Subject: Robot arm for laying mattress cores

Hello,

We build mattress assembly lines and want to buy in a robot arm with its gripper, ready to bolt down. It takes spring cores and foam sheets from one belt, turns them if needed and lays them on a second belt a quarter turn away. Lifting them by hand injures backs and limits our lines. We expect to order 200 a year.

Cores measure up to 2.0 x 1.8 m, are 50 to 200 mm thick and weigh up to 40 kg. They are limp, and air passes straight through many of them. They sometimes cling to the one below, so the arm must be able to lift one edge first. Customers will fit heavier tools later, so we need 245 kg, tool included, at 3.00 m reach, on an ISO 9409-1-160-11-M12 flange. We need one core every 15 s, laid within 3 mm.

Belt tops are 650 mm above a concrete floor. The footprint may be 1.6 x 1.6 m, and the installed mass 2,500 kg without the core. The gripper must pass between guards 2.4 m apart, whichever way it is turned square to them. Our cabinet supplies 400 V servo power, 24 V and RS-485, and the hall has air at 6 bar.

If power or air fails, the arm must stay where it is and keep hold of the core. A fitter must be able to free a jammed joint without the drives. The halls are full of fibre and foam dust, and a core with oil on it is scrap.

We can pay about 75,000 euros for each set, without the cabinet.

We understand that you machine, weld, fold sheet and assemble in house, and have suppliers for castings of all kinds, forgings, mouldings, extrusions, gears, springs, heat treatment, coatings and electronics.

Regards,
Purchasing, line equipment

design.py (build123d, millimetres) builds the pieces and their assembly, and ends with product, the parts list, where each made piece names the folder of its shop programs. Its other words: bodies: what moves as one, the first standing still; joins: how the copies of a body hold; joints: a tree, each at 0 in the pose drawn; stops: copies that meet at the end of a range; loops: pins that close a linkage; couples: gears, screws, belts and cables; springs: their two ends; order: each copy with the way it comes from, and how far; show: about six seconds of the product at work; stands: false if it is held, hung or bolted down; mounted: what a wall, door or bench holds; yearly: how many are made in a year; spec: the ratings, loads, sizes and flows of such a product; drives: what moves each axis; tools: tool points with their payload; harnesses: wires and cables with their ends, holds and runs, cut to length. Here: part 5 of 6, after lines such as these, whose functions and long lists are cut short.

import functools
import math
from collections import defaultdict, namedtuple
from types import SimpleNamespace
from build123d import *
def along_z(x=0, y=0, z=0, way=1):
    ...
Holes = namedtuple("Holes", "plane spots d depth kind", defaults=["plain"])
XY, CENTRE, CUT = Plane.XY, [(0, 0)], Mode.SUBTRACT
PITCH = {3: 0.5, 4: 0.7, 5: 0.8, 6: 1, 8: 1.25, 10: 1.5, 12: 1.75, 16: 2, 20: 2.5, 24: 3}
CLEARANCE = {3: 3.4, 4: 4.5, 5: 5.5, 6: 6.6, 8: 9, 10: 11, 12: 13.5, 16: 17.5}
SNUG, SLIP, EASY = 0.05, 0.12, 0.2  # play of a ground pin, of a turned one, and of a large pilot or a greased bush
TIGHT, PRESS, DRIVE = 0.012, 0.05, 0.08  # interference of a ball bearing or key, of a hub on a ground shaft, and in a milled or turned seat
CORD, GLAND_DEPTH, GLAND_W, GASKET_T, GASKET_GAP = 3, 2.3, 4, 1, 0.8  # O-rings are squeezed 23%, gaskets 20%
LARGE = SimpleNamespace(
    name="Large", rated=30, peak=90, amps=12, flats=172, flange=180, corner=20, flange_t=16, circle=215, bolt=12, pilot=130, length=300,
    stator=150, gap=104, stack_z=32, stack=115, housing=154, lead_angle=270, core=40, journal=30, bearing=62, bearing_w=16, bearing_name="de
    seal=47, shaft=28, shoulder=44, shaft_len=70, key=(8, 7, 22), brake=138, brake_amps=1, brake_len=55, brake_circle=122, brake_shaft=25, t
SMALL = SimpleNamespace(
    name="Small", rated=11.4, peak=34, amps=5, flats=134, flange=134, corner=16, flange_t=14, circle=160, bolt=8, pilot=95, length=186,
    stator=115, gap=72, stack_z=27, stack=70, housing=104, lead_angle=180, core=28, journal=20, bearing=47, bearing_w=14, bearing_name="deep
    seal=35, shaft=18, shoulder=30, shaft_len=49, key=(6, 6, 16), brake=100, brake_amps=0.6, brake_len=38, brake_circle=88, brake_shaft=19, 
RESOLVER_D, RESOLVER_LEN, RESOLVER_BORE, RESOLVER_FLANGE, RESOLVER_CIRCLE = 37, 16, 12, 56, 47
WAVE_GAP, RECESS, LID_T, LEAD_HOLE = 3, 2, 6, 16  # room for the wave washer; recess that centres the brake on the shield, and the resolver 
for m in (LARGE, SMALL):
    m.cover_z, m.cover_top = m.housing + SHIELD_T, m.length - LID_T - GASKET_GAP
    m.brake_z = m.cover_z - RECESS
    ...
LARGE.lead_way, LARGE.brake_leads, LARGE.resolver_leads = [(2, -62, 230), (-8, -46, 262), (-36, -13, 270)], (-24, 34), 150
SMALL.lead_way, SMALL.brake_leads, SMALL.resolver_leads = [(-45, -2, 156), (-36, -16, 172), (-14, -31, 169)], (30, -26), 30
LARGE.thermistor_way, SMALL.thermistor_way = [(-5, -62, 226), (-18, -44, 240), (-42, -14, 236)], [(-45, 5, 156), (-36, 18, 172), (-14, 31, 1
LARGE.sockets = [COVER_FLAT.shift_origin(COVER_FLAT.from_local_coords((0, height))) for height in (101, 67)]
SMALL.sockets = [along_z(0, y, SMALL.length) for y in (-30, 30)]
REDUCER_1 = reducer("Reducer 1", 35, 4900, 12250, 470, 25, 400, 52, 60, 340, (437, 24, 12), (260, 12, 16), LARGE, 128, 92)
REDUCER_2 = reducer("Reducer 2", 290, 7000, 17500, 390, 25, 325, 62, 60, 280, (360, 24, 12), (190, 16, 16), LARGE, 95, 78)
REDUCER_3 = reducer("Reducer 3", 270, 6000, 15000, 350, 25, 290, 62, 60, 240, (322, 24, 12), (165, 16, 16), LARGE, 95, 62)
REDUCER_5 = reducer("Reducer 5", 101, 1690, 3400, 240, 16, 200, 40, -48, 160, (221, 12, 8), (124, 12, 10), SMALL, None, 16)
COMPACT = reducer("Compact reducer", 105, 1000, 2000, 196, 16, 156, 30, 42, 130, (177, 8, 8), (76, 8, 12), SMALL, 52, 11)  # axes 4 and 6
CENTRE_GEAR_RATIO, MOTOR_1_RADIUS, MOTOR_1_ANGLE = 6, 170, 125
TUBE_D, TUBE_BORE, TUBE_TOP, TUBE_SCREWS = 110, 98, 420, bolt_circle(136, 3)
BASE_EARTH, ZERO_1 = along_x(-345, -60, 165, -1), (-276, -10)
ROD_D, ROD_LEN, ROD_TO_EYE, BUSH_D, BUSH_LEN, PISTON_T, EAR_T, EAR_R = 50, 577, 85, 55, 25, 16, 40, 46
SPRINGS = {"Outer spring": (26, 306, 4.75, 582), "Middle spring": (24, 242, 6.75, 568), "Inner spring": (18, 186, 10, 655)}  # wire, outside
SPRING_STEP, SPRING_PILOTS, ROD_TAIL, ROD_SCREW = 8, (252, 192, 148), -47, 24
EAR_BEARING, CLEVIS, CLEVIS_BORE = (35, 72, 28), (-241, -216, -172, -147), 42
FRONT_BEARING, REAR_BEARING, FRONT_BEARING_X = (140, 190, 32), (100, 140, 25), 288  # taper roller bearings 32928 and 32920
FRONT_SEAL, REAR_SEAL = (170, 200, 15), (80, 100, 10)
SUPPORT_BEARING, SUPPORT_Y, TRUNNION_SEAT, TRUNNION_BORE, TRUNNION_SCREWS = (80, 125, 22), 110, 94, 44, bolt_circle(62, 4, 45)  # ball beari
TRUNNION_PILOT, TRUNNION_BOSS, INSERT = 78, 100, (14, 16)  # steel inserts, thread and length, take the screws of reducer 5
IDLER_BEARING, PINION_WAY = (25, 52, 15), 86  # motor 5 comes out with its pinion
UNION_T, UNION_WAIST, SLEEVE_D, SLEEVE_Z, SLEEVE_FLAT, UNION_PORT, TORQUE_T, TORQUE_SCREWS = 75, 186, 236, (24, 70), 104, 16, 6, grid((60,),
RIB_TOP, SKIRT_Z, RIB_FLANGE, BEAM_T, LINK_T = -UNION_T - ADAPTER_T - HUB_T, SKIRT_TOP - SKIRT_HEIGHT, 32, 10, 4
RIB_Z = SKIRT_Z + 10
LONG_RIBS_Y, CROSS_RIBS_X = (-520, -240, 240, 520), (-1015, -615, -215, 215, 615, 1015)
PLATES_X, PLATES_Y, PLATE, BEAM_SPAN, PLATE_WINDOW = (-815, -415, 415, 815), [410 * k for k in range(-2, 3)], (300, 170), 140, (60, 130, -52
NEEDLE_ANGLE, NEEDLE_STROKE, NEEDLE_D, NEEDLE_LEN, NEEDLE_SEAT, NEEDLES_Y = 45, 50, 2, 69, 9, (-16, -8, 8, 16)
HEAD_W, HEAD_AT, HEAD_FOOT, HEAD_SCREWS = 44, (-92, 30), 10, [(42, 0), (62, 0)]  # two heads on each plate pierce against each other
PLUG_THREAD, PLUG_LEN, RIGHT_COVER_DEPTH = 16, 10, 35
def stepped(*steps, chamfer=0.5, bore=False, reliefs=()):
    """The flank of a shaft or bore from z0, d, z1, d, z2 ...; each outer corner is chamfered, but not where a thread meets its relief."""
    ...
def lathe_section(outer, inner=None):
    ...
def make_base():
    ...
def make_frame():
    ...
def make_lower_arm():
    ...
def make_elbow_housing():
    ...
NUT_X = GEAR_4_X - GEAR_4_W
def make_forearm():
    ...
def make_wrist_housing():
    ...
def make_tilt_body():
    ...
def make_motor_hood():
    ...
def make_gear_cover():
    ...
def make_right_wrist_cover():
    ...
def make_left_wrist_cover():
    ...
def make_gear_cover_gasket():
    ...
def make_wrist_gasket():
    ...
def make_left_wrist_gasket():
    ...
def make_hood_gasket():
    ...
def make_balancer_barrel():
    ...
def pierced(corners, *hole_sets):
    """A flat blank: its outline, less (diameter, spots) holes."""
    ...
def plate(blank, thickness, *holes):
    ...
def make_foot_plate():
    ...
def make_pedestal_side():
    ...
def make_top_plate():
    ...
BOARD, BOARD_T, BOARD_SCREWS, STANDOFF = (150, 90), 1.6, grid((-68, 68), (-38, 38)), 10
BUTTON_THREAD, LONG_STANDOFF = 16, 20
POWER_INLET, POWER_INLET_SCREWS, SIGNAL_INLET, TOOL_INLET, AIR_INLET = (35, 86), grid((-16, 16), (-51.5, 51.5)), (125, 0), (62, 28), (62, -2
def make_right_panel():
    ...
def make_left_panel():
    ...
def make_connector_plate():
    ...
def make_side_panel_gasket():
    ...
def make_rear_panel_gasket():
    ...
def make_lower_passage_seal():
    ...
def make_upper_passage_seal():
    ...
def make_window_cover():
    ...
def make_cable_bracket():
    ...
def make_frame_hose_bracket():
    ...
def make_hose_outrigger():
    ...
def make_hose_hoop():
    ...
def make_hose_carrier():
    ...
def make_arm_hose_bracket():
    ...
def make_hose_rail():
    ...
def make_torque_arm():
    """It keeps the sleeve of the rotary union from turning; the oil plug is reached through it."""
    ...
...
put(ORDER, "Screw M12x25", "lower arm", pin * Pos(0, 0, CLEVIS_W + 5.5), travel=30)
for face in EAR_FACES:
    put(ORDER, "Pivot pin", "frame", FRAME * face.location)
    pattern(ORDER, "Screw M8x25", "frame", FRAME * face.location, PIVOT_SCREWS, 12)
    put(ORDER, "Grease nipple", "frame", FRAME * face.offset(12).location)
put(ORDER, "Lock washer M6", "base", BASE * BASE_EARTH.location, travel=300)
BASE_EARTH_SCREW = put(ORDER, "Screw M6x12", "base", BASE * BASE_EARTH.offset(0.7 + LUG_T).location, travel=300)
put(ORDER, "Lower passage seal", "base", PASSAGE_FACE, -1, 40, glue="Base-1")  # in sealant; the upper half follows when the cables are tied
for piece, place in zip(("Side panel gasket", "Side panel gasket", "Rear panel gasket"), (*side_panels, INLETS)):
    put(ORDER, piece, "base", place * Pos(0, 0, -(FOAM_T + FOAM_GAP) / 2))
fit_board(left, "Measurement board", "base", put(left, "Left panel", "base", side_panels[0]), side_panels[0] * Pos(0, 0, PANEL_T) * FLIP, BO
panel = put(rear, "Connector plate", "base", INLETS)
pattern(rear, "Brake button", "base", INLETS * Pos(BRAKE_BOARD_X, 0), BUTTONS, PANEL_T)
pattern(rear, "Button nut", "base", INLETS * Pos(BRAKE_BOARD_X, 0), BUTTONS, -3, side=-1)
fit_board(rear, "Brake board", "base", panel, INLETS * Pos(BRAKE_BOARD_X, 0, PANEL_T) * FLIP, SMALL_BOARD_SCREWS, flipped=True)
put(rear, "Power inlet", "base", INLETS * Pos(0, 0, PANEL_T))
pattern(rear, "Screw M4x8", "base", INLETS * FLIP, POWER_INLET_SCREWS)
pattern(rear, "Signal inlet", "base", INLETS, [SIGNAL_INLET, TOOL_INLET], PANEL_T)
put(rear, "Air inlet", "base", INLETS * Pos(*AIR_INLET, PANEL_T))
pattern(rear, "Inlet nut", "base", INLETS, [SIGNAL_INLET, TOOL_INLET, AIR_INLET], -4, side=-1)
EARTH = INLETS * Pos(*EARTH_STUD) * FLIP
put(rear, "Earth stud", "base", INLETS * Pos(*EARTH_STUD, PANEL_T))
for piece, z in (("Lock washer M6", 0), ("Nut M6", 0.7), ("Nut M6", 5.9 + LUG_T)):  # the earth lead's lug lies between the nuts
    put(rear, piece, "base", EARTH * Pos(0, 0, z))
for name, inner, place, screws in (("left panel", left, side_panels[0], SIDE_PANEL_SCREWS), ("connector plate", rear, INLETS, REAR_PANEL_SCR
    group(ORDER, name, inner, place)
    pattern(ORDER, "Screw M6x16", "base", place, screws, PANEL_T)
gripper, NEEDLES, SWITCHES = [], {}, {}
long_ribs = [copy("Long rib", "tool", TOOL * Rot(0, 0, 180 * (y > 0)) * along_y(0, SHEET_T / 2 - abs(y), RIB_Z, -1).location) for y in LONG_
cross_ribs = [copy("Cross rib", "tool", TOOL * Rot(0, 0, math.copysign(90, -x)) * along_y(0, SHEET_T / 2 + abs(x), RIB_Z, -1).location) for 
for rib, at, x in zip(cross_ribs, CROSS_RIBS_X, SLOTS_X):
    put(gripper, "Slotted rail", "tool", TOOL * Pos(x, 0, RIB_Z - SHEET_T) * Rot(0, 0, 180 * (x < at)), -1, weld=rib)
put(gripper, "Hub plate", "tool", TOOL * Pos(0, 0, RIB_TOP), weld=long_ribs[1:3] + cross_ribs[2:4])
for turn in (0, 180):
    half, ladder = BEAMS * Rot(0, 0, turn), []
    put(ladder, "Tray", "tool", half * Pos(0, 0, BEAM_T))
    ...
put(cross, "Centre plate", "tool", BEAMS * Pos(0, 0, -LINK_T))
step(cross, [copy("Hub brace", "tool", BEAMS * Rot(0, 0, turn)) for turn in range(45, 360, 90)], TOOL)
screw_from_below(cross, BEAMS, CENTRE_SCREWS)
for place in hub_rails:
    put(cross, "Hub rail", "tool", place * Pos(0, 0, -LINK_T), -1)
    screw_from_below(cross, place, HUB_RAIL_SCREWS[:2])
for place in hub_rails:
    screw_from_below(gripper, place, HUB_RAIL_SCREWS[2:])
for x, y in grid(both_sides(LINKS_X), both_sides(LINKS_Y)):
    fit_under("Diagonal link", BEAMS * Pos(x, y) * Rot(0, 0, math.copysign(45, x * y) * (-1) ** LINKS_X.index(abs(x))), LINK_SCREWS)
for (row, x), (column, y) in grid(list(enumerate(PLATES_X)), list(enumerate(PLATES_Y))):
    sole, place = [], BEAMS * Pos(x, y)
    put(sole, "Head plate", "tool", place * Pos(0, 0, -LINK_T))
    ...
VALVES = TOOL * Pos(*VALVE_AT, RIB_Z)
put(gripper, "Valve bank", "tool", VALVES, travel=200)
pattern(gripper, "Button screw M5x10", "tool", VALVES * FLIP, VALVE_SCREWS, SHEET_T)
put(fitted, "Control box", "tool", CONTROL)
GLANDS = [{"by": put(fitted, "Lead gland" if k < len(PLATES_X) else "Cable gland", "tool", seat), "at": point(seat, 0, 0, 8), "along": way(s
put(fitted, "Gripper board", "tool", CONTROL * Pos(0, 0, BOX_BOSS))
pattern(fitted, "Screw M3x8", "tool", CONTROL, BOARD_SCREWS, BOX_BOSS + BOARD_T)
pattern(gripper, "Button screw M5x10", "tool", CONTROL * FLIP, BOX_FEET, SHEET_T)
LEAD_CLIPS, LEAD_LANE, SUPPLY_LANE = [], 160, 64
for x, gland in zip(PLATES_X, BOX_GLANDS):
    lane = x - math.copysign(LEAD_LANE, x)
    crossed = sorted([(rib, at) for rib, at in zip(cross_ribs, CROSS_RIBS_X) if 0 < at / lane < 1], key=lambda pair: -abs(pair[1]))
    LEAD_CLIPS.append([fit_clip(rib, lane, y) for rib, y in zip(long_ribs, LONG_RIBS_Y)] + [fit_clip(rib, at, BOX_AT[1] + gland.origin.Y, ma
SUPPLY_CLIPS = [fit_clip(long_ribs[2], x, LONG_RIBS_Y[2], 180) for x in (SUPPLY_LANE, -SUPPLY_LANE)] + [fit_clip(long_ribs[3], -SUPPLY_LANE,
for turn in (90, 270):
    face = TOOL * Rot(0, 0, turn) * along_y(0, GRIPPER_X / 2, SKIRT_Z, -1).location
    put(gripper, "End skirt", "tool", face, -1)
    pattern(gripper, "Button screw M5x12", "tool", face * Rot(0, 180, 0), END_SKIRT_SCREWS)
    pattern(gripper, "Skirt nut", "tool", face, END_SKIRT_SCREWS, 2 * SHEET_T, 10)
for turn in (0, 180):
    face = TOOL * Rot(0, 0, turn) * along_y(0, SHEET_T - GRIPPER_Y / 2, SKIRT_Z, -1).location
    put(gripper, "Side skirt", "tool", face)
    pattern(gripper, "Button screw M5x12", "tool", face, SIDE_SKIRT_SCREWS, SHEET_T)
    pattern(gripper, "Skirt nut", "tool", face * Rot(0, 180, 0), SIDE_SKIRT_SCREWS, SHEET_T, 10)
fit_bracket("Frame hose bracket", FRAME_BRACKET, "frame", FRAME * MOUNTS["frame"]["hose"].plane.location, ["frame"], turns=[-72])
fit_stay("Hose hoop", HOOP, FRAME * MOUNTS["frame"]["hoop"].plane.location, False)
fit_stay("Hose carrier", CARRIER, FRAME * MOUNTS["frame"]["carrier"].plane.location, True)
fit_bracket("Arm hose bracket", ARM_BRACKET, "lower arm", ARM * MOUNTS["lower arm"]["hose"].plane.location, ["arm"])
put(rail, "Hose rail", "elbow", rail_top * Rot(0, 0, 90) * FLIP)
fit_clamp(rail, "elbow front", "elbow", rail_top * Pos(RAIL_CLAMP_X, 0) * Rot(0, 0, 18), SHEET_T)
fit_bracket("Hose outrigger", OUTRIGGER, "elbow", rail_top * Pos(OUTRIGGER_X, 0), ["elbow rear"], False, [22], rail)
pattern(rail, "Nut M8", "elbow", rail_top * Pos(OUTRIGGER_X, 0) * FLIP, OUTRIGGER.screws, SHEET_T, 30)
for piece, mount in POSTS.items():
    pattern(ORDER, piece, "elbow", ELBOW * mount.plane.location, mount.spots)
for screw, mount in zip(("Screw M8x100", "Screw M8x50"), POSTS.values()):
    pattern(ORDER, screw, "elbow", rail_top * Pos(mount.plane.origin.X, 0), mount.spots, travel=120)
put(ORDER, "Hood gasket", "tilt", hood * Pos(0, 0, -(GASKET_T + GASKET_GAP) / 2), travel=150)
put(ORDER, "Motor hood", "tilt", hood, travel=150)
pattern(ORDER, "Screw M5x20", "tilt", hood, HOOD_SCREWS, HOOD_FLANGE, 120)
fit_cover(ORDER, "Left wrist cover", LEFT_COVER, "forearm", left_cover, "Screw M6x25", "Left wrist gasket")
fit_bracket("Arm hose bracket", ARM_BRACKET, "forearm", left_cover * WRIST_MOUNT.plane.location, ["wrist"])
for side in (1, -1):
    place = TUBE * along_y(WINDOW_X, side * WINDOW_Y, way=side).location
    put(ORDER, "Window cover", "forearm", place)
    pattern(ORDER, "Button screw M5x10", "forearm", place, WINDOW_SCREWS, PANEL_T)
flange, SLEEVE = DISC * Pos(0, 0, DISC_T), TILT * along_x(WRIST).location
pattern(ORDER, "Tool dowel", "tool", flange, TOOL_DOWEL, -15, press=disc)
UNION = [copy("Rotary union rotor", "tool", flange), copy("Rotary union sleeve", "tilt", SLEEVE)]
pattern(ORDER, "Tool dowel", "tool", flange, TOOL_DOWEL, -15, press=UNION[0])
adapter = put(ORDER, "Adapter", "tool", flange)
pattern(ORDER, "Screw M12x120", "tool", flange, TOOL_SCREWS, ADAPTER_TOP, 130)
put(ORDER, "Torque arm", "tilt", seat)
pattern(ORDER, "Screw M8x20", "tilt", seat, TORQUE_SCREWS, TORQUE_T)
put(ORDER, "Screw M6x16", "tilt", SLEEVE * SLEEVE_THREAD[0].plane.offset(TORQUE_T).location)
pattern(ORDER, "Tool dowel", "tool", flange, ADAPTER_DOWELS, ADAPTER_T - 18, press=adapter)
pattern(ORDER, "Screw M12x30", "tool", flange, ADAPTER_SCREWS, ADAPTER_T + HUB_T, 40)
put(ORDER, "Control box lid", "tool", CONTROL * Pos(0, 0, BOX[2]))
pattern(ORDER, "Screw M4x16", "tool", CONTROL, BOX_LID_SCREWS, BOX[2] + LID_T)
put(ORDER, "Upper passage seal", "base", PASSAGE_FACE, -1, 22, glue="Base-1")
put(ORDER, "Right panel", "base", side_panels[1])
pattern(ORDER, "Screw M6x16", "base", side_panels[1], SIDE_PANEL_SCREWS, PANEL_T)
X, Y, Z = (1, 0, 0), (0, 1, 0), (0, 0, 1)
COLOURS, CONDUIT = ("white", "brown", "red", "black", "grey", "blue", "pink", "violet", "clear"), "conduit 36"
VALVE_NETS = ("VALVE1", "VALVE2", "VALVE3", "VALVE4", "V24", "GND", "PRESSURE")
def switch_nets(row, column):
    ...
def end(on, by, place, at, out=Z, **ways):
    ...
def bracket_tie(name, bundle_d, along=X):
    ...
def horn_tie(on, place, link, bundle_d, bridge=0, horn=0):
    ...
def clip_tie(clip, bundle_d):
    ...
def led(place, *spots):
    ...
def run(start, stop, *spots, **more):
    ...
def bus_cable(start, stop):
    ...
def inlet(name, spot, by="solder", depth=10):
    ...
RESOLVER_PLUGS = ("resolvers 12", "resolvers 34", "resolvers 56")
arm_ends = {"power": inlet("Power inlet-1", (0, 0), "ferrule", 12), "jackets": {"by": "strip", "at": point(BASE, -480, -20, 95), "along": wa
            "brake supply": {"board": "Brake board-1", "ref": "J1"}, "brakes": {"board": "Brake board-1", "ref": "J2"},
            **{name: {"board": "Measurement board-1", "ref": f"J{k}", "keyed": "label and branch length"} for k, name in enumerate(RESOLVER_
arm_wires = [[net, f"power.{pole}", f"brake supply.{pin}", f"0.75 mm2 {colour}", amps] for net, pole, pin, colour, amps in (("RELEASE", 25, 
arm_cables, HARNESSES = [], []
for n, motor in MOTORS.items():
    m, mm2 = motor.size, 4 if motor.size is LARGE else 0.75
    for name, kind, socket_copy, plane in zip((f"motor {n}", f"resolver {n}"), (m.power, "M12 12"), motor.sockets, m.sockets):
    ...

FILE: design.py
def to_motor(start, n, place, spots, apart):
    """The power and resolver cables run side by side from their last hold."""
    return [run(start, f"motor {n}", *led(place, *spots)), run(start, f"resolver {n}", *led(place * Pos(*apart), *spots))]

HARNESSES += [
    {"name": "Arm", "after": "Arm hose bracket-1", "ends": arm_ends, "wires": arm_wires, "cables": arm_cables,
     "holds": {"base": horn_tie("Base-1", BASE, "base", 35), "column": horn_tie("Frame-1", FRAME, "frame", 35), "left": bracket_tie("left tie", 18), "right": bracket_tie("right tie", 30),
               "arm foot": horn_tie("Lower arm-1", ARM, "lower arm", 26), "arm head": horn_tie("Lower arm-1", ARM, "lower arm", 26, 1),
               "top": bracket_tie("top tie", 26), "side": bracket_tie("side tie", 18), "rear": bracket_tie("rear tie", 16, Z),
               "neck": horn_tie("Wrist housing-1", FORK, "wrist", 16), "prong": horn_tie("Wrist housing-1", FORK, "wrist", 13, 1)},
     "runs": [run("power", "jackets"), run("power", "brake supply", *led(BASE, (-555, -70, 125))), run("brakes", "jackets"), run("jackets", "base"),
              *[run(name, "base", *led(BASE, (x, 70, 90))) for name, x in zip(RESOLVER_PLUGS, (-520, -480, -440))],
              run("base", "column", *led(BASE, (-150, 0, 80), (-30, 5, 130), (0, 15, 240), (-10, 20, 400), (0, 36, 490), (65, 48, 515))),
              *to_motor("column", 1, FRAME, [(205, 110, 505), (208, 200, 500), (185, 285, 570), (115, 285, 675)], (-8, -8, -16)),
              run("column", "left", *led(FRAME, (210, 100, 515), (214, 170, 530))), *to_motor("left", 2, FRAME, [(218, 255, 690)], (8, -20, 0)),
              run("column", "right", *led(FRAME, (208, 0, 505), (200, -70, 478)), cover="ties"),
              run("right", "arm foot", *led(FRAME, (195, -245, 500), (245, -335, 600), (305, -330, 740)), *led(ARM, (-10, -255, 90)), cover="ties"),
              run("arm foot", "arm head", cover="ties"),
              run("arm head", "top", *led(ARM, (0, -305, 1010), (-25, -320, 1200), (0, -270, 1380)), *led(ELBOW, (-10, -130, 160)), cover="sleeve"),
              run("top", "side", *led(ELBOW, (5, 220, 185), (-40, 355, 115))), *to_motor("side", 3, ELBOW, [(-80, 400, -150), (-125, 350, -245)], (14, -8, -22)),
              *to_motor("top", 4, ELBOW, [(55, 160, 175), (190, 196, 150), (285, 196, 60)], (-14, 0, 16)),
              run("top", "rear", *led(ELBOW, (-40, 140, 188), (-220, 130, 185), (-350, 60, 140), (-365, 12, 55)), cover="sleeve"),
              run("rear", "neck", *led(ELBOW, (-100, 0, 5), (400, 0, 0))),
              *to_motor("neck", 5, FORK, [(-485, 45, 14), (-425, 92, 22)], (0, 0, -34)),
              run("neck", "prong", *led(FORK, (-485, 48, 0), (-420, 100, 0), (-330, 128, 0), (-250, 144, 0))),
              *[run("prong", f"{name} 6", *led(FORK, (-50, 172, z), (2, 145, z)), *led(TILT, (0, 102, z), (-45, 79, z), (-105, 76, 2 * z))) for name, z in (("motor", 5), ("resolver", -5))]]},
    {"name": "Earth lead", "after": "Nut M6-1", "ends": {"inlet": inlet("Power inlet-1", (12, 34), "ferrule", 12), "stud": end("Earth stud-1", "ring M6", EARTH, (0, 0, 5.9), (-1, 0, 0), row=Z)},
     "runs": [run("inlet", "stud")], "wires": [["PE", "inlet.1", "stud.1", "4 mm2 green-yellow"]]},
    {"name": "Base earth lead", "after": "Arm hose bracket-1",
     "ends": {"inlet": inlet("Power inlet-1", (-12, 34), "ferrule", 12), "casting": end(BASE_EARTH_SCREW, "ring M6", BASE * BASE_EARTH.location, (0, 0, 0.7), X, row=Z)},
     "runs": [run("inlet", "casting", *led(BASE, (-450, -5, 165)))], "wires": [["PE", "inlet.1", "casting.1", "4 mm2 green-yellow"]]},
    {"name": "Measurement bus", "after": "Arm hose bracket-1", "ends": {"inlet": inlet("Signal inlet-1", SIGNAL_INLET), "board": {"board": "Measurement board-1", "ref": "J1"}},
     "runs": [run("inlet", "board")], "cables": [bus_cable("inlet", "board")]},
    {"name": "Dress pack", "after": "Torque arm-1",
     "ends": {"signal": inlet("Signal inlet-2", TOOL_INLET), "air": inlet("Air inlet-1", AIR_INLET, "fitting", 14),
              **{name: end(UNION[1], by, SLEEVE, (SLEEVE_FLAT, y, sum(SLEEVE_Z) / 2), X) for name, by, y in (("union bus", "M12 4", UNION_PORT), ("union air", "fitting", -UNION_PORT))}},
     "holds": {"box": horn_tie("Base-1", BASE, "base", 16, horn=1), **CLAMPS},
     "runs": [run("signal", "box"), run("air", "box"), run("box", "frame", *led(BASE, (-150, 35, 95), (-45, 0, 160), (-22, -10, 260), (-22, -5, 420), (40, 52, 600), (80, 74, 720))),
              run("frame", "hoop", *led(FRAME, (-180, 70, 890), (-345, 25, 930)), cover=CONDUIT),
              run("hoop", "ear", *led(FRAME, (-396, -290, 905), (-379, -415, 800), (-320, -478, 680), (-210, -480, 585)), cover=CONDUIT),
              run("ear", "carrier", *led(FRAME, (93, -480, 583)), cover=CONDUIT),
              run("carrier", "arm", *led(FRAME, (345, -470, 811), (385, -450, 1052), (400, -420, 1350)), cover=CONDUIT),
              run("arm", "elbow rear", *led(ARM, (-110, -330, 1110), (-230, -180, 1285), (-300, -10, 1455)), cover=CONDUIT),
              run("elbow rear", "elbow front", cover=CONDUIT),
              run("elbow front", "wrist", *led(ELBOW, (245, 115, 225), (345, 168, 89), (415, 188, -126), (475, 205, -310), (625, 230, -405), (790, 242, -300), (910, 242, -100)), cover=CONDUIT),
              *[run("wrist", name, *led(FORK, (-170, 275, z - 25)), *led(TILT, (130, 320, z - 60), (250, 250, z)), cover=cover) for name, z, cover in (("union bus", UNION_PORT, "conduit 10"), ("union air", -UNION_PORT, "conduit 12"))]],
     "cables": [bus_cable("signal", "union bus"), {"kind": "PU hose 10x7", "d": 10, "from": "air", "to": "union air"}]},
    {"name": "Gripper bus", "after": "@gripper", "holds": {"bus clip": clip_tie(SUPPLY_CLIPS[0], 5.2), "bus gland": GLANDS[4]},
     "ends": {"union": end(UNION[0], "M12 4", TOOL, (UNION_PORT, 0, UNION_RECESS - UNION_T), (0, 0, -1)), "board": {"board": "Gripper board-1", "ref": "J1", "fitted_in_place": True}},
     "runs": [run("union", "bus clip", *led(TOOL, (28, 55, -178))), run("bus clip", "bus gland", *led(TOOL, (4, 520, -140))), run("bus gland", "board")], "cables": [bus_cable("union", "board")]},
    {"name": "Gripper air", "after": "@gripper", "holds": {"air clip": clip_tie(SUPPLY_CLIPS[1], 10), "top clip": clip_tie(SUPPLY_CLIPS[2], 10)},
     "ends": {"union": end(UNION[0], "fitting", TOOL, (-UNION_PORT, 0, UNION_RECESS - UNION_T), (0, 0, -1)), "valves": end("Valve bank-1", "fitting", VALVES, (-61, 0, 28))},
     "runs": [run("union", "air clip", *led(TOOL, (-28, 50, -160))), run("air clip", "top clip"), run("top clip", "valves", *led(TOOL, (-62, 700, -80), (-61, 820, -100)))],
     "cables": [{"kind": "PU hose 10x7", "d": 10, "from": "union", "to": "valves"}]},
    {"name": "Valve cable", "after": "Side skirt-2", "holds": {"valve gland": GLANDS[5]},
     "ends": {"driver": {"board": "Gripper board-1", "ref": "J2", "fitted_in_place": True}, "coils": end("Valve bank-1", "M12 8", VALVES, (-13, 0, 56))},
     "runs": [run("driver", "valve gland"), run("valve gland", "coils", *led(VALVES, (72, -5, 100), (35, 10, 160)))],
     "cables": [{"kind": "7x0.14 cable", "d": 5.2, "from": "driver", "to": "coils", "cores": [[net, str(k), str(k), colour, 0.2] for k, (net, colour) in enumerate(zip(VALVE_NETS, COLOURS), 1)]}]}]


def mouth(head, stroke, side):
    return end(head.fittings[stroke], "fitting", Pos(*point(head.ports[stroke], 0, 0, 12)) * Rot(*TOOL.orientation), (0, 18 * side, 0), (0, side, 0))


def air_hose(name, start, feed, stop, inlet_end, *spots):
    HARNESSES.append({"name": name, "after": "Valve bank-1", "ends": {start: feed, stop: inlet_end}, "runs": [run(start, stop, *led(TOOL, *spots))], "cables": [{"kind": "PU hose 6x4", "d": 6, "from": start, "to": stop}]})


# Two outlets of the valve bank feed each row of cylinders from tee to tee. The line that draws the needles runs straight through the row; the one that drives them in goes down one side and back up the other.
for row, x in enumerate(PLATES_X):
    columns = range(len(PLATES_Y))
    lines = {"release": [(NEEDLES[row, k, turn], 1) for k in columns[::-1] for turn in (0, 180)],
             "pierce": [(NEEDLES[row, k, 0], 1) for k in columns[::-1]] + [(NEEDLES[row, k, 180], -1) for k in columns]}
    outer = abs(x) == PLATES_X[-1]
    for stroke, outlet, y, z in (("pierce", 20, 940 if outer else 952, RIB_TOP + 6), ("release", 8, 912 if outer else 926, RIB_TOP - 32)):
        first = (TOOL.inverse() * lines[stroke][0][0].ports[stroke]).position
        air_hose(f"{stroke.title()} hose {row + 1}A", f"{stroke} {row + 1}", end("Valve bank-1", "fitting", VALVES, (VALVE_PORTS[row], 35, outlet), Y), "row", mouth(lines[stroke][0][0], stroke, 1),
                 (math.copysign(110, x), y + 8, RIB_Z + 48 + outlet), *[(at, y, z) for at in sorted(CROSS_RIBS_X, key=abs) if 0 < at / x < 1], (first.X - math.copysign(30, x), y, first.Z))
        for letter, (a, side_a), (b, side_b) in zip("BCDEFGHIJ", lines[stroke], lines[stroke][1:]):
            feed, fed = mouth(a, stroke, -side_a), mouth(b, stroke, side_b)
            stop = "return" if side_a != side_b else "twin" if math.dist(feed["at"], fed["at"]) < HEAD_W else f"next {stroke}"
            air_hose(f"{stroke.title()} hose {row + 1}{letter}", "tee", feed, stop, fed, *[(x, PLATES_Y[0] - 115, first.Z)] * (stop == "return"))

# The switches' leads gather along each row, from clip to clip
for row, clips in enumerate(LEAD_CLIPS):
    switches, passed = [f"{'rear' if PLATES_X[row] < 0 else 'front'} switch {letter}" for letter in "ABCDE"], [f"rib {k + 1}" for k in range(len(LONG_RIBS_Y))]
    passed += ["outer rib", "inner rib"][len(passed) - len(clips):]
    holds = {name: clip_tie(clip, bundle_d) for name, clip, bundle_d in zip(passed, clips, (2.6, 5.2, 5.4, 6.2, 7, 7))}
    HARNESSES.append({"name": f"Switch leads {row + 1}", "after": "Side skirt-2", "holds": {**holds, "gland": GLANDS[row]},
                      "ends": {"inputs": {"board": "Gripper board-1", "ref": f"J{row + 3}", "fitted_in_place": True, "keyed": "label and its gland"},
                               **{name: end(SWITCHES[row, k][0], "lead", SWITCHES[row, k][1], ()) for k, name in enumerate(switches)}},
                      "runs": [*map(run, switches, passed), *[run(*pair, cover="sleeve") for pair in zip(passed, passed[1:])], run(passed[-1], "gland"), run("gland", "inputs")],
                      "cables": [{"kind": "4x0.08 PUR sensor cable", "d": 2.6, "from": name, "to": "inputs",
                                  "cores": [[net, str(pin), str(4 * k + pin), colour, 0.02] for pin, (net, colour) in enumerate(zip(switch_nets(row, k), ("brown", "white", "blue", "black")), 1)]} for k, name in enumerate(switches)]})


# ======== Pieces ========
WHITE = "#d6d6d2 paint"
ROTARY_UNION = "rotary union with slip ring for robot flanges ISO 9409-1-160, one air way 10 bar, four contacts 60 V 1 A, endless turn"


def male(d, z0, z1, pitch=None):
    return {"male": True, "d": d, "pitch": pitch or PITCH[d], "from": [0, 0, z0], "to": [0, 0, z1]}


def female(sets, pitch=None):
    return [{"male": False, "d": h.d, "pitch": pitch or PITCH[h.d], "from": point(h.plane.location, x, y, 0), "to": point(h.plane.location, x, y, -h.depth)} for h in sets for x, y in h.spots]


def made(material, finish, *names, **more):
    return {name: {"folder": name.lower().replace(" ", "_"), "material": material, "finish": finish, **more} for name in names}


def bought(name, grams, finish="steel", **more):
    return {"bought": name, "grams": grams, "finish": finish, **more}


def reducer_part(r, share, finish="steel", **more):
    return bought(f"cycloidal reducer {r.flange} mm with main bearings and seal, {r.ratio}:1, {r.rated} N m rated, {r.peak} N m peak", round(1000 * r.kg * share), finish, **more)


def copies(piece, shape):
    return [place * shape for place in PLACES[piece]]


def coil_spring(name):
    wire, outside = SPRINGS[name][:2]
    return ring(outside - 2 * wire, outside, 0, SPRING_TOP[name] - SPRING_Z[name])


def make_outer_spring():
    return coil_spring("Outer spring")


def make_middle_spring():
    return coil_spring("Middle spring")


def make_inner_spring():
    return coil_spring("Inner spring")


PIECES = {
    **made("mild steel S235", "#ececf0 paint", "Foot plate", "Pedestal side", "Top plate"),
    **made("ductile iron", WHITE, "Base", "Frame", "Lower arm", "Elbow housing", "Balancer barrel"),
    **made("ductile iron", WHITE, "Forearm", threads=[{"male": True, "d": 90, "pitch": 2, "from": [NUT_X - 20, 0, 0], "to": [NUT_X - 3, 0, 0]}]),
    **made("aluminium A356", WHITE, "Wrist housing", "Tilt body", "Gear cover", "Right wrist cover", "Left wrist cover", "Motor hood", "Large motor housing", "Large motor shield", "Large motor cover", "Small motor housing", "Small motor shield", "Small motor cover"),
    **made("alloy steel 42CrMo4", "steel", "Large motor shaft", "Small motor shaft"),
    **made("steel DC01", "#70737a paint", "Right panel", "Left panel", "Connector plate"),
    **made("steel DC01", "black paint", "Window cover", "Hose rail"),
    **made("structural steel S355", "zinc steel", "Cable bracket"),
    **made("structural steel S355", "black paint", "Frame hose bracket", "Arm hose bracket", "Hose outrigger", "Hose hoop", "Hose carrier", "Torque arm"),
    **made("aluminium 6061-T6", "black paint", "Long post", "Short post"),
    **made("FR4", "green plastic", "Measurement board", "Brake board", "Gripper board"),
    **made("acetal (POM)", "black plastic", "Cable tube"),
    **made("phosphor bronze", "bronze", "Flanged bush"),
    **made("rubber NBR", "black rubber", "Gear cover gasket", "Wrist gasket", "Left wrist gasket", "Hood gasket", "Large motor gasket", "Small motor gasket"),
    **made("foam", "black rubber", "Side panel gasket", "Rear panel gasket", "Lower passage seal", "Upper passage seal"),
    **made("aluminium 6061-T6", WHITE, "Large motor lid", "Small motor lid"),
    **made("alloy steel 42CrMo4", WHITE, "Stop pin"),
    **made("steel C45", WHITE, "Balancer lid", "Pivot pin", "Rod guide"),
    **made("steel C45", "blackened steel", "Piston", "Wrist trunnion", "Idler axle", "Ear spacer", "Idler spacer", "Trunnion spacer"),
    **made("alloy steel 42CrMo4", "blackened steel", "Ear pin", "Turning disc"),
    **made("alloy steel 42CrMo4", "chrome", "Piston rod", threads=[male(ROD_SCREW, *span) for span in ROD_THREADS]),
    **made("alloy steel 42CrMo4", WHITE, "Link ear", threads=female(LINK_EAR_HOLES)),
    **made("spring steel", "blackened steel", "Outer spring", "Middle spring", "Inner spring"),
    **made("case-hardening steel 16MnCr5", "steel", "Axis 4 wheel", "Axis 4 pinion", "Axis 5 pinion", "Axis 5 idler", "Axis 5 wheel"),
    **made("aluminium 7075-T6", "aluminium", "Adapter", "Needle bar"),
    **made("tool steel O1", "steel", "Needle"),
    **made("stainless steel 304", "stainless steel", "Long rib", "Cross rib", "Hub plate", "Slotted rail"),
    **made("aluminium 6061-T6", "aluminium", "Needle beam", "Main rail", "Hub brace", "Hub rail", "Centre plate", "Diagonal link", "Head plate", "Needle head"),
    **made("aluminium 5052-H32", "aluminium", "Side skirt", "End skirt", "Tray"),
    **{name: {"bought": name.replace("Screw", "ISO4762"), "finish": "zinc steel"} for name in PLACES if name.startswith("Screw")},
    **{name: {"bought": f"ORING {name.split()[1]}x{CORD}"} for name in PLACES if name.startswith("O-ring")},
    "Large stator": bought("frameless servo motor 150 x 115, 400 V, 12 A, 30 N m rated to 2400 rpm, 90 N m peak, 4500 rpm with field weakening, with thermistor", 7300, "copper"),
    "Large rotor": bought("frameless servo motor 150 x 115, 400 V, 12 A, 30 N m rated to 2400 rpm, 90 N m peak, 4500 rpm with field weakening, with thermistor", 6000),
    "Large brake": bought("spring-applied brake 60 N m, 24 V, 24 W, bore 25, 138 x 55, with centring recess", 4300, "zinc steel", threads=female(brake_threads(LARGE))),
    "Large brake disc": bought("spring-applied brake 60 N m, 24 V, 24 W, bore 25, 138 x 55, with centring recess", 450, "blackened steel"),
    "Large motor bearing inner ring": bought(LARGE.bearing_name, 100),
    "Large motor bearing outer ring": bought(LARGE.bearing_name, 100),
    "Large motor seal": bought("radial shaft seal 30 x 47 x 7, FKM", 12, "black rubber", material="rubber FKM"),
    "Large key": bought("parallel key DIN 6885 A 8 x 7 x 22", 9),
    "Large power socket": bought("M23 power panel socket, 6 pins, 630 V", 70, "nickel", threads=[male(20, 0, -6, 1.5)]),
    "Small stator": bought("frameless servo motor 115 x 70, 400 V, 5 A, 11.4 N m rated to 2400 rpm, 34 N m peak, 4500 rpm with field weakening, with thermistor", 2900, "copper"),
    "Small rotor": bought("frameless servo motor 115 x 70, 400 V, 5 A, 11.4 N m rated to 2400 rpm, 34 N m peak, 4500 rpm with field weakening, with thermistor", 1750),
    "Small brake": bought("spring-applied brake 16 N m, 24 V, 14 W, bore 19, 100 x 38, with centring recess", 1500, "zinc steel", threads=female(brake_threads(SMALL))),
    "Small brake disc": bought("spring-applied brake 16 N m, 24 V, 14 W, bore 19, 100 x 38, with centring recess", 200, "blackened steel"),
    "Small motor bearing inner ring": bought(SMALL.bearing_name, 53),
    "Small motor bearing outer ring": bought(SMALL.bearing_name, 53),
    "Small motor seal": bought("radial shaft seal 20 x 35 x 7, FKM", 12, "black rubber", material="rubber FKM"),
    "Small key": bought("parallel key DIN 6885 A 6 x 6 x 16", 4),
    "Small power socket": bought("M12 power panel socket, 6 pins, 630 V", 25, "nickel", threads=[male(16, 0, -6, 1.5)]),
    "Resolver socket": bought("M12 panel socket, 12 pins", 20, "nickel", threads=[male(16, 0, -6, 1.5)]),
    "Resolver stator": bought("frameless resolver, size 15, one speed", 80),
    "Resolver rotor": bought("frameless resolver, size 15, one speed", 35, "copper"),
    "Reducer 1 case": reducer_part(REDUCER_1, 0.38, WHITE),
    "Reducer 1 carrier": reducer_part(REDUCER_1, 0.52, threads=female(carrier_threads(REDUCER_1))),
    "Reducer 1 input gear": reducer_part(REDUCER_1, 0.003),
    "Reducer 2 case": reducer_part(REDUCER_2, 0.38, WHITE),
    "Reducer 2 carrier": reducer_part(REDUCER_2, 0.61, threads=female(carrier_threads(REDUCER_2))),
    "Reducer 2 input gear": reducer_part(REDUCER_2, 0.01),
    "Reducer 3 case": reducer_part(REDUCER_3, 0.38, WHITE),
    "Reducer 3 carrier": reducer_part(REDUCER_3, 0.61, threads=female(carrier_threads(REDUCER_3))),
    "Reducer 3 input gear": reducer_part(REDUCER_3, 0.01),
    "Reducer 5 case": reducer_part(REDUCER_5, 0.38, WHITE),
    "Reducer 5 carrier": reducer_part(REDUCER_5, 0.61),
    "Compact reducer case": reducer_part(COMPACT, 0.38, WHITE),
    "Compact reducer carrier": reducer_part(COMPACT, 0.61, threads=female(carrier_threads(COMPACT))),
    "Compact reducer input gear": reducer_part(COMPACT, 0.01),
    "Reducer 5 input shaft": reducer_part(REDUCER_5, 0.03, threads=female([end_thread(SMALL, INPUT_5_TIP)])),
    "Reducer 1 centre gear": reducer_part(REDUCER_1, 0.09),
    "Front bearing inner ring": bought("taper roller bearing 32928, 140 x 190 x 32", 1250),
    "Front bearing outer ring": bought("taper roller bearing 32928, 140 x 190 x 32", 1250),
    "Rear bearing inner ring": bought("taper roller bearing 32920, 100 x 140 x 25", 570),
    "Rear bearing outer ring": bought("taper roller bearing 32920, 100 x 140 x 25", 570),
    "Support bearing inner ring": bought("deep groove ball bearing 6016-2RS C3, 80 x 125 x 22", 430),
    "Support bearing outer ring": bought("deep groove ball bearing 6016-2RS C3, 80 x 125 x 22", 430),
    "Idler bearing inner ring": bought("deep groove ball bearing 6205, 25 x 52 x 15", 65),
    "Idler bearing outer ring": bought("deep groove ball bearing 6205, 25 x 52 x 15", 65),
    "Ear bearing inner ring": bought("sealed spherical roller bearing BS2-2207-2RS, 35 x 72 x 28", 260),
    "Ear bearing outer ring": bought("sealed spherical roller bearing BS2-2207-2RS, 35 x 72 x 28", 260),
    "Tube seal": bought("radial shaft seal 110 x 130 x 12, FKM", 70, "black rubber", material="rubber FKM"),
    "Front seal": bought("radial shaft seal 170 x 200 x 15, FKM", 190, "black rubber", material="rubber FKM"),
    "Rear seal": bought("radial shaft seal 80 x 100 x 10, FKM", 45, "black rubber", material="rubber FKM"),
    "Large wave washer": bought("wave spring washer for ball bearings 54 x 61 x 0.5, 300 N", 3, "blackened steel", flexible=True),
    "Small wave washer": bought("wave spring washer for ball bearings 39 x 46 x 0.5, 200 N", 2, "blackened steel", flexible=True),

    "Gear washer": bought("countersunk shaft end washer 25 x 3.5 for M5", 11, "blackened steel"),
    "Gear screw": {"bought": "ISO10642 M5x16"},
    "Thread insert": bought("solid steel thread insert M10 in M14 x 1.5, 16 long", 9, threads=[male(INSERT[0], 0, -INSERT[1], 1.5), *female([Holes(XY, CENTRE, 10, INSERT[1])])]),
    "Ear circlip": bought("circlip for bores DIN 472 72 x 2.5", 18, "blackened steel"),
    "Rod wiper": bought("rod wiper 50 x 68 x 8, NBR in a steel case", 25, "black rubber", material="rubber NBR"),
    "Pivot seal": bought("axial dust seal 65 x 76 x 5, NBR", 7, "black rubber", material="rubber NBR"),
    "Grease nipple": bought("funnel grease nipple DIN 3405 A M6", 2, "zinc steel", threads=[male(6, 0, -5)]),
    "Blanking plug": bought("blanking plug M20 x 1.5, polyamide", 6, "black plastic", threads=[male(20, 0, -8, 1.5)]),
    "Brake button": bought("push button 16 mm, IP67, guarded, momentary changeover 24 V 3 A, with board pins", 16, "nickel", threads=[male(BUTTON_THREAD, 0, -12, 1)]),
    "Button nut": bought("panel nut M16 x 1", 3, "nickel", threads=female([Holes(along_z(z=3), CENTRE, BUTTON_THREAD, 3)], 1)),
    "Lock washer M4": bought("toothed lock washer DIN 6797 A 4.3", 0.1),
    "Control box": bought("die-cast enclosure 200 x 120 x 84, IP66", 680, "light grey paint", threads=[*female(BOX_THREADS), *female([Holes(plane, CENTRE, 16, BOX_WALL) for plane in BOX_GLANDS], 1.5)]),
    "Control box lid": bought("enclosure lid 200 x 120 with foamed-in seal", 330, "light grey paint"),
    "Cable gland": bought("cable gland M16 x 1.5", 8, "grey plastic", threads=[male(16, 0, -6, 1.5)]),
    "Lead gland": bought("cable gland M16 x 1.5 with a seal for five leads", 8, "grey plastic", threads=[male(16, 0, -6, 1.5)]),
    "Rotary union rotor": bought(ROTARY_UNION, 7000, "aluminium"),
    "Rotary union sleeve": bought(ROTARY_UNION, 2000, "aluminium", threads=female(SLEEVE_THREAD)),
    "Cylinder switch": bought("two-point magnetic cylinder switch 24 V, with lead and clip for a 16 mm round cylinder", 12, "black plastic"),
    "Black screw M5x12": {"bought": "ISO4762 M5x12", "finish": "blackened steel"},
    "Edge clip": bought("edge clip for sheet of 1 to 3 mm, with a steel claw and a bar for a cable tie", 1, "black plastic"),
    "Lock nut": bought("lock nut KMK 18 with locking screw, M90 x 2", 620, threads=female([Holes(along_z(z=18), CENTRE, 90, 18)], 2)),
    "Guide pin": bought("dowel pin ISO 8734 12 x 40", 35),
    "Tool dowel": bought("dowel pin ISO 8734 12 x 28", 25),
    "Washer M24": {"bought": "ISO7089 M24", "finish": "blackened steel"},
    "Base bolt": {"bought": "ISO4017 M24x100", "finish": "blackened steel"},
    "Piston nut": {"bought": "ISO7040 M24"},
    "Skirt nut": {"bought": "ISO7040 M5"},
    "Rod nut": {"bought": "ISO4035 M6"},
    "Button screw M5x12": {"bought": "ISO7380 M5x12"},
    "Large washer M6": bought("large washer ISO 7093 M6, 18 x 1.6", 2.8, "zinc steel"),
    "Cover dowel": bought("dowel pin ISO 8734 8 x 20", 8),
    "Earth stud": {"bought": "ISO4762 M6x16", "finish": "brass"},
    "Nut M8": {"bought": "ISO4032 M8", "finish": "zinc steel"},
    "Nut M6": {"bought": "ISO4032 M6", "finish": "brass"},
    "Lock washer M6": bought("toothed lock washer DIN 6797 A 6.4", 0.3),
    "Button screw M5x10": {"bought": "ISO7380 M5x10"},
    "Standoff": {"bought": "STANDOFF M3x10"},
    "Long standoff": {"bought": "STANDOFF M3x20"},
    **{name: bought("taper screw plug DIN906 M16x1.5, steel, hexagon socket 8", 12, WHITE, threads=[male(PLUG_THREAD, 0, -PLUG_LEN, 1.5)]) for name in ("Oil plug", "Jacking plug")},
    "Damper": bought("polyurethane buffer 44 x 60 x 22 on a steel plate", 130, "black rubber"),
    "Hose clamp": bought("conduit clamp, nominal width 36", 90, "black plastic", threads=female(CLAMP_THREADS)),
    "End washer": bought("hardened washer 13 x 50 x 5", 72, "blackened steel"),
    "Power inlet": bought("heavy-duty panel socket, size 16 B, 32 pins, 500 V 16 A", 260, "aluminium", threads=female(INLET_THREADS)),
    "Signal inlet": bought("M23 signal panel socket, 6 pins", 70, "nickel", threads=[male(20, 0, -10, 1.5)]),
    "Air inlet": bought("push-in bulkhead union for 10 mm hose", 50, "nickel", threads=[male(20, 0, -14, 1.5)]),
    "Inlet nut": bought("lock nut M20 x 1.5", 6, "nickel", threads=female([Holes(along_z(z=4), CENTRE, 20, 4)], 1.5)),
    "Valve bank": bought("valve bank, two double-solenoid 5/2 valves 24 V 1 W with doubled outlets, pressure switch, non-return valve at the inlet", 750, "aluminium", threads=female(VALVE_THREADS)),
    "Needle cylinder": bought("round air cylinder ISO 6432 16 x 50, double-acting, 120 N out and 104 N back at 6 bar", 80, "aluminium", threads=[male(16, 0, -CYLINDER_NOSE, 1.5), *female(CYLINDER_PORTS.values())]),
    "Needle cylinder rod": bought("round air cylinder ISO 6432 16 x 50, double-acting, 120 N out and 104 N back at 6 bar", 33, "chrome", threads=[male(6, ROD_TIP, ROD_TIP + ROD_THREAD)]),
    "Push-in tee": bought("push-in tee M5 for 6 mm hose", 9, "black plastic", threads=[male(5, 0, -4)]),
    "Push-in elbow": bought("push-in elbow M5 for 6 mm hose", 7, "black plastic", threads=[male(5, 0, -4)]),
}

if __name__ == "__main__":
    assembly = Compound(children=[
        *copies("Foot plate", make_foot_plate()),  # Foot plate
        *copies("Pedestal side", make_pedestal_side()),  # Pedestal side
        *copies("Top plate", make_top_plate()),  # Top plate
        *copies("Guide pin", ring(0, 12 + TIGHT, 0, 40)),  # Guide pin
        *copies("Frame", make_frame()),  # Frame
        *copies("Reducer 1 case", reducer_case(REDUCER_1)),  # Reducer 1 case
        *copies("Reducer 1 carrier", reducer_carrier(REDUCER_1)),  # Reducer 1 carrier
        *copies("Reducer 1 centre gear", ring(140.1, 2 * MOTOR_1_RADIUS - LARGE.shaft - 20.4, 58, 80)),  # Reducer 1 centre gear
        *copies("Reducer 1 input gear", input_gear(REDUCER_1)),  # Reducer 1 input gear
        *copies("O-ring 400", o_ring(400)),  # O-ring 400
        *copies("Screw M12x45", cap_screw(12, 45)),  # Screw M12x45
        *copies("Stop pin", make_stop_pin()),  # Stop pin
        *copies("Screw M12x120", cap_screw(12, 120)),  # Screw M12x120
        *copies("Base", make_base()),  # Base
        *copies("Blanking plug", revolved([(0, -8), (10, -8), (10, 0), (17, 0), (17, 8, 3), (0, 8)])),  # Blanking plug
        *copies("Screw M16x50", cap_screw(16, 50)),  # Screw M16x50
        *copies("O-ring 110", o_ring(110)),  # O-ring 110
        *copies("Cable tube", make_cable_tube()),  # Cable tube
        *copies("Large washer M6", ring(6.4, 18, 0, 1.6)),  # Large washer M6
        *copies("Screw M6x16", cap_screw(6, 16)),  # Screw M6x16
        *copies("Tube seal", ring(TUBE_D, 130, 0, 12)),  # Tube seal
        *copies("Washer M24", ring(25, 44, 0, 4)),  # Washer M24
        *copies("Base bolt", hexagon_part(36, 15, shank=(24, 100))),  # Base bolt
        *copies("Large motor housing", make_large_motor_housing()),  # Large motor housing
        *copies("Large wave washer", wave_washer(LARGE)),  # Large wave washer
        *copies("Large motor bearing inner ring", bearing_ring((LARGE.journal, LARGE.bearing, LARGE.bearing_w), False)),  # Large motor bearing inner ring
        *copies("Large motor bearing outer ring", bearing_ring((LARGE.journal, LARGE.bearing, LARGE.bearing_w), True)),  # Large motor bearing outer ring
        *copies("Large stator", ring(LARGE.gap + 1, LARGE.stator - SLIP, 0, LARGE.stack)),  # Large stator
        *copies("Large motor shaft", make_large_motor_shaft()),  # Large motor shaft
        *copies("Large rotor", ring(LARGE.core, LARGE.gap, 0, LARGE.stack)),  # Large rotor
        *copies("Large motor shield", make_large_motor_shield()),  # Large motor shield
        *copies("Small key", parallel_key(SMALL.key)),  # Small key
        *copies("Large brake", brake_body(LARGE)),  # Large brake
        *copies("Large brake disc", brake_disc(LARGE)),  # Large brake disc
        *copies("Screw M5x65", cap_screw(5, 65)),  # Screw M5x65
        *copies("Resolver stator", resolver_stator()),  # Resolver stator
        *copies("Resolver rotor", ring(RESOLVER_BORE, 24, 0, RESOLVER_LEN)),  # Resolver rotor
        *copies("Screw M3x8", cap_screw(3, 8)),  # Screw M3x8
        *copies("Large motor cover", make_large_motor_cover()),  # Large motor cover
        *copies("Lock washer M4", ring(4.3, 8, 0, 0.5)),  # Lock washer M4
        *copies("Large motor gasket", make_large_motor_gasket()),  # Large motor gasket
        *copies("Large motor lid", make_large_motor_lid()),  # Large motor lid
        *copies("Screw M4x16", cap_screw(4, 16)),  # Screw M4x16
        *copies("Large power socket", socket(LARGE.power)),  # Large power socket
        *copies("Resolver socket", socket("M12 12")),  # Resolver socket
        *copies("Screw M6x40", cap_screw(6, 40)),  # Screw M6x40
        *copies("Large motor seal", ring(LARGE.journal, LARGE.seal, 0, 7)),  # Large motor seal
        *copies("Large key", parallel_key(LARGE.key)),  # Large key
        *copies("O-ring 130", o_ring(130)),  # O-ring 130
        *copies("Screw M12x30", cap_screw(12, 30)),  # Screw M12x30
        *copies("Reducer 2 case", reducer_case(REDUCER_2)),  # Reducer 2 case
        *copies("Reducer 2 carrier", reducer_carrier(REDUCER_2)),  # Reducer 2 carrier
        *copies("Reducer 2 input gear", input_gear(REDUCER_2)),  # Reducer 2 input gear
        *copies("O-ring 325", o_ring(325)),  # O-ring 325
        *copies("Cable bracket", make_cable_bracket()),  # Cable bracket
        *copies("Screw M8x16", cap_screw(8, 16)),  # Screw M8x16
        *copies("Oil plug", oil_plug()),  # Oil plug
        *copies("Lower arm", make_lower_arm()),  # Lower arm
        *copies("Screw M16x45", cap_screw(16, 45)),  # Screw M16x45
        *copies("Damper", damper()),  # Damper
        *copies("Elbow housing", make_elbow_housing()),  # Elbow housing
        *copies("Reducer 3 case", reducer_case(REDUCER_3)),  # Reducer 3 case
        *copies("Reducer 3 carrier", reducer_carrier(REDUCER_3)),  # Reducer 3 carrier
        *copies("Reducer 3 input gear", input_gear(REDUCER_3)),  # Reducer 3 input gear
        *copies("O-ring 290", o_ring(290)),  # O-ring 290
        *copies("Compact reducer case", reducer_case(COMPACT)),  # Compact reducer case
        *copies("Compact reducer carrier", reducer_carrier(COMPACT)),  # Compact reducer carrier
        *copies("Compact reducer input gear", input_gear(COMPACT)),  # Compact reducer input gear
        *copies("O-ring 156", o_ring(156)),  # O-ring 156
        *copies("Screw M8x30", cap_screw(8, 30)),  # Screw M8x30
        *copies("Screw M8x40", cap_screw(8, 40)),  # Screw M8x40
        *copies("Axis 4 pinion", make_axis_4_pinion()),  # Axis 4 pinion
        *copies("Screw M12x40", cap_screw(12, 40)),  # Screw M12x40
        *copies("Front bearing inner ring", bearing_ring(FRONT_BEARING, False, True)),  # Front bearing inner ring
        *copies("Front bearing outer ring", bearing_ring(FRONT_BEARING, True, True)),  # Front bearing outer ring
        *copies("Rear bearing inner ring", bearing_ring(REAR_BEARING, False, True)),  # Rear bearing inner ring
        *copies("Rear bearing outer ring", bearing_ring(REAR_BEARING, True, True)),  # Rear bearing outer ring
        *copies("Front seal", ring(FRONT_SEAL[0], FRONT_SEAL[1], 0, FRONT_SEAL[2])),  # Front seal
        *copies("Forearm", make_forearm()),  # Forearm
        *copies("Axis 4 wheel", make_axis_4_wheel()),  # Axis 4 wheel
        *copies("Lock nut", ring(90, 120, 0, 18)),  # Lock nut
        *copies("Cover dowel", ring(0, 8 + TIGHT, 0, 20)),  # Cover dowel
        *copies("Gear cover gasket", make_gear_cover_gasket()),  # Gear cover gasket
        *copies("Gear cover", make_gear_cover()),  # Gear cover
        *copies("Rear seal", ring(REAR_SEAL[0], REAR_SEAL[1], 0, REAR_SEAL[2])),  # Rear seal
        *copies("Small motor housing", make_small_motor_housing()),  # Small motor housing
        *copies("Small wave washer", wave_washer(SMALL)),  # Small wave washer
        *copies("Small motor bearing inner ring", bearing_ring((SMALL.journal, SMALL.bearing, SMALL.bearing_w), False)),  # Small motor bearing inner ring
        *copies("Small motor bearing outer ring", bearing_ring((SMALL.journal, SMALL.bearing, SMALL.bearing_w), True)),  # Small motor bearing outer ring
        *copies("Small stator", ring(SMALL.gap + 1, SMALL.stator - SLIP, 0, SMALL.stack)),  # Small stator
        *copies("Small motor shaft", make_small_motor_shaft()),  # Small motor shaft
        *copies("Small rotor", ring(SMALL.core, SMALL.gap, 0, SMALL.stack)),  # Small rotor
        *copies("Small motor shield", make_small_motor_shield()),  # Small motor shield
        *copies("Small brake", brake_body(SMALL)),  # Small brake
        *copies("Small brake disc", brake_disc(SMALL)),  # Small brake disc
        *copies("Screw M5x50", cap_screw(5, 50)),  # Screw M5x50
        *copies("Small motor cover", make_small_motor_cover()),  # Small motor cover
        *copies("Small motor gasket", make_small_motor_gasket()),  # Small motor gasket
        *copies("Small motor lid", make_small_motor_lid()),  # Small motor lid
        *copies("Small power socket", socket(SMALL.power)),  # Small power socket
        *copies("Screw M5x40", cap_screw(5, 40)),  # Screw M5x40
        *copies("Small motor seal", ring(SMALL.journal, SMALL.seal, 0, 7)),  # Small motor seal
        *copies("O-ring 95", o_ring(95)),  # O-ring 95
        *copies("Screw M8x25", cap_screw(8, 25)),  # Screw M8x25
        *copies("Tilt body", make_tilt_body()),  # Tilt body
        *copies("Thread insert", ring(10, INSERT[0], -INSERT[1], 0)),  # Thread insert
        *copies("Turning disc", make_turning_disc()),  # Turning disc
        *copies("Wrist housing", make_wrist_housing()),  # Wrist housing
        *copies("Reducer 5 case", reducer_case(REDUCER_5)),  # Reducer 5 case
        *copies("Reducer 5 carrier", reducer_carrier(REDUCER_5)),  # Reducer 5 carrier
        *copies("Reducer 5 input shaft", input_shaft()),  # Reducer 5 input shaft
        *copies("O-ring 200", o_ring(200)),  # O-ring 200
        *copies("Screw M10x60", cap_screw(10, 60)),  # Screw M10x60
        *copies("Support bearing inner ring", bearing_ring(SUPPORT_BEARING, False)),  # Support bearing inner ring
        *copies("Support bearing outer ring", bearing_ring(SUPPORT_BEARING, True)),  # Support bearing outer ring
        *copies("Wrist trunnion", make_wrist_trunnion()),  # Wrist trunnion
        *copies("Trunnion spacer", make_trunnion_spacer()),  # Trunnion spacer
        *copies("Screw M8x60", cap_screw(8, 60)),  # Screw M8x60
        *copies("Axis 5 wheel", make_axis_5_wheel()),  # Axis 5 wheel
        *copies("Axis 5 pinion", make_axis_5_pinion()),  # Axis 5 pinion
        *copies("Gear washer", revolved([(2.75, 0), (12.5, 0), (12.5, GEAR_WASHER), (5.6, GEAR_WASHER), (2.75, 0.65)])),  # Gear washer
        *copies("Gear screw", countersunk_screw(5, 16)),  # Gear screw
        *copies("Axis 5 idler", make_axis_5_idler()),  # Axis 5 idler
        *copies("Idler bearing inner ring", bearing_ring(IDLER_BEARING, False)),  # Idler bearing inner ring
        *copies("Idler bearing outer ring", bearing_ring(IDLER_BEARING, True)),  # Idler bearing outer ring
        *copies("Idler spacer", make_idler_spacer()),  # Idler spacer
        *copies("Idler axle", make_idler_axle()),  # Idler axle
        *copies("Screw M10x35", cap_screw(10, 35)),  # Screw M10x35
        *copies("Wrist gasket", make_wrist_gasket()),  # Wrist gasket
        *copies("Right wrist cover", make_right_wrist_cover()),  # Right wrist cover
        *copies("Balancer barrel", make_balancer_barrel()),  # Balancer barrel
        *copies("Flanged bush", make_flanged_bush()),  # Flanged bush
        *copies("Rod guide", make_rod_guide()),  # Rod guide
        *copies("Rod wiper", ring(ROD_D - 0.6, WIPER[0], 0, WIPER[1])),  # Rod wiper
        *copies("Pivot seal", ring(BUSH_FLANGE - 1.5, 76, -0.5, 4.5)),  # Pivot seal
        *copies("Grease nipple", grease_nipple()),  # Grease nipple
        *copies("Outer spring", make_outer_spring()),  # Outer spring
        *copies("Middle spring", make_middle_spring()),  # Middle spring
        *copies("Inner spring", make_inner_spring()),  # Inner spring
        *copies("Piston rod", make_piston_rod()),  # Piston rod
        *copies("Piston", make_piston()),  # Piston
        *copies("Piston nut", locking_nut(ROD_SCREW, 36, 21.5, 28.7)),  # Piston nut
        *copies("Balancer lid", make_balancer_lid()),  # Balancer lid
        *copies("Jacking plug", oil_plug()),  # Jacking plug
        *copies("Screw M10x30", cap_screw(10, 30)),  # Screw M10x30
        *copies("Link ear", make_link_ear()),  # Link ear
        *copies("Ear bearing inner ring", bearing_ring(EAR_BEARING, False)),  # Ear bearing inner ring
        *copies("Ear bearing outer ring", bearing_ring(EAR_BEARING, True)),  # Ear bearing outer ring
        *copies("Ear spacer", make_ear_spacer()),  # Ear spacer
        *copies("Ear circlip", circlip()),  # Ear circlip
        *copies("Ear pin", make_ear_pin()),  # Ear pin
        *copies("End washer", ring(13, 50, 0, 5)),  # End washer
        *copies("Screw M12x25", cap_screw(12, 25)),  # Screw M12x25
        *copies("Pivot pin", make_pivot_pin()),  # Pivot pin
        *copies("Screw M6x12", cap_screw(6, 12)),  # Screw M6x12
        *copies("Side panel gasket", make_side_panel_gasket()),  # Side panel gasket
        *copies("Rear panel gasket", make_rear_panel_gasket()),  # Rear panel gasket
        *copies("Lower passage seal", make_lower_passage_seal()),  # Lower passage seal
        *copies("Upper passage seal", make_upper_passage_seal()),  # Upper passage seal
        *copies("Left panel", make_left_panel()),  # Left panel
        *copies("Standoff", ring(3, 4.2, 0, STANDOFF)),  # Standoff
        *copies("Measurement board", make_measurement_board()),  # Measurement board
        *copies("Connector plate", make_connector_plate()),  # Connector plate
        *copies("Brake button", brake_button()),  # Brake button
        *copies("Button nut", hexagon_part(19, 3, BUTTON_THREAD)),  # Button nut
        *copies("Long standoff", ring(3, 4.2, 0, LONG_STANDOFF)),  # Long standoff
        *copies("Brake board", make_brake_board()),  # Brake board
        *copies("Power inlet", power_inlet()),  # Power inlet
        *copies("Screw M4x8", cap_screw(4, 8)),  # Screw M4x8
        *copies("Signal inlet", socket("M23", 10)),  # Signal inlet
        *copies("Air inlet", socket("M23", 14)),  # Air inlet
        *copies("Inlet nut", hexagon_part(24, 4, 20)),  # Inlet nut
        *copies("Earth stud", cap_screw(6, 16)),  # Earth stud
        *copies("Lock washer M6", ring(6.4, 11, 0, 0.7)),  # Lock washer M6
        *copies("Nut M8", hexagon_part(13, 6.8, 8)),  # Nut M8
        *copies("Nut M6", hexagon_part(10, 5.2, 6)),  # Nut M6
        *copies("Long rib", make_long_rib()),  # Long rib
        *copies("Cross rib", make_cross_rib()),  # Cross rib
        *copies("Needle beam", make_needle_beam()),  # Needle beam
        *copies("Hub plate", make_hub_plate()),  # Hub plate
        *copies("Needle head", make_needle_head()),  # Needle head
        *copies("Needle cylinder", cylinder_body()),  # Needle cylinder
        *copies("Needle cylinder rod", revolved(lathe_section(stepped(ROD_TIP, 6, 72, 15.9, 80, chamfer=0)))),  # Needle cylinder rod
        *copies("Rod nut", hexagon_part(10, 3, 6)),  # Rod nut
        *copies("Needle bar", make_needle_bar()),  # Needle bar
        *copies("Needle", make_needle()),  # Needle
        *copies("Push-in elbow", push_in_fitting(1)),  # Push-in elbow
        *copies("Button screw M5x10", cap_screw(5, 10, (9.5, 3, 2.75))),  # Button screw M5x10
        *copies("Push-in tee", push_in_fitting(2)),  # Push-in tee
        *copies("Valve bank", valve_bank()),  # Valve bank
        *copies("Control box", control_box()),  # Control box
        *copies("Control box lid", plate(pierced(box_outline(), (CLEARANCE[4], BOX_LID_SCREWS)), LID_T)),  # Control box lid
        *copies("Lead gland", cable_gland(8)),  # Lead gland
        *copies("Cable gland", cable_gland(5.2)),  # Cable gland
        *copies("Slotted rail", make_slotted_rail()),  # Slotted rail
        *copies("Tray", make_tray()),  # Tray
        *copies("Main rail", make_main_rail()),  # Main rail
        *copies("Centre plate", make_centre_plate()),  # Centre plate
        *copies("Hub brace", make_hub_brace()),  # Hub brace
        *copies("Hub rail", make_hub_rail()),  # Hub rail
        *copies("Diagonal link", make_diagonal_link()),  # Diagonal link
        *copies("Head plate", make_head_plate()),  # Head plate
        *copies("Black screw M5x12", cap_screw(5, 12)),  # Black screw M5x12
        *copies("Cylinder switch", cylinder_switch()),  # Cylinder switch
        *copies("Edge clip", edge_clip()),  # Edge clip
        *copies("Gripper board", make_gripper_board()),  # Gripper board
        *copies("End skirt", make_end_skirt()),  # End skirt
        *copies("Button screw M5x12", cap_screw(5, 12, (9.5, 3, 2.75))),  # Button screw M5x12
        *copies("Skirt nut", locking_nut(5, 8, 4.7, 6.2)),  # Skirt nut
        *copies("Side skirt", make_side_skirt()),  # Side skirt
        *copies("Hose outrigger", make_hose_outrigger()),  # Hose outrigger
        *copies("Frame hose bracket", make_frame_hose_bracket()),  # Frame hose bracket
        *copies("Hose clamp", hose_clamp()),  # Hose clamp
        *copies("Hose hoop", make_hose_hoop()),  # Hose hoop
        *copies("Hose carrier", make_hose_carrier()),  # Hose carrier
        *copies("Screw M8x20", cap_screw(8, 20)),  # Screw M8x20
        *copies("Arm hose bracket", make_arm_hose_bracket()),  # Arm hose bracket
        *copies("Hose rail", make_hose_rail()),  # Hose rail
        *copies("Long post", make_long_post()),  # Long post
        *copies("Short post", make_short_post()),  # Short post
        *copies("Screw M8x100", cap_screw(8, 100)),  # Screw M8x100
        *copies("Screw M8x50", cap_screw(8, 50)),  # Screw M8x50
        *copies("Rotary union rotor", union_rotor()),  # Rotary union rotor
        *copies("Rotary union sleeve", union_sleeve()),  # Rotary union sleeve
        *copies("Torque arm", make_torque_arm()),  # Torque arm
        *copies("Motor hood", make_motor_hood()),  # Motor hood
        *copies("Hood gasket", make_hood_gasket()),  # Hood gasket
        *copies("Left wrist gasket", make_left_wrist_gasket()),  # Left wrist gasket
        *copies("Screw M5x20", cap_screw(5, 20)),  # Screw M5x20
        *copies("Left wrist cover", make_left_wrist_cover()),  # Left wrist cover
        *copies("Screw M6x25", cap_screw(6, 25)),  # Screw M6x25
        *copies("Window cover", make_window_cover()),  # Window cover
        *copies("Tool dowel", ring(0, 12 + TIGHT, 0, 28)),  # Tool dowel
        *copies("Adapter", make_adapter()),  # Adapter
        *copies("Screw M8x12", cap_screw(8, 12)),  # Screw M8x12
        *copies("Right panel", make_right_panel()),  # Right panel
    ])

# Rated and peak torque at each joint: the lesser of what the reducer bears and motor x ratio x 0.85. Its peak is the one allowed for speeding up.
TORQUE = {1: (4900, 12250), 2: (7000, 17500), 3: (6000, 15000), 4: (1690, 3400), 5: (1690, 3400), 6: (1000, 2000)}
PAYLOAD_KG, ARM_KG, GRIPPER_KG, PEDESTAL_KG = 245, 1540, 110, 560  # gripper and pedestal are estimates
PIERCE, RELEASE = ({head.joint: stroke for head in NEEDLES.values()} for stroke in (NEEDLE_STROKE, 0))
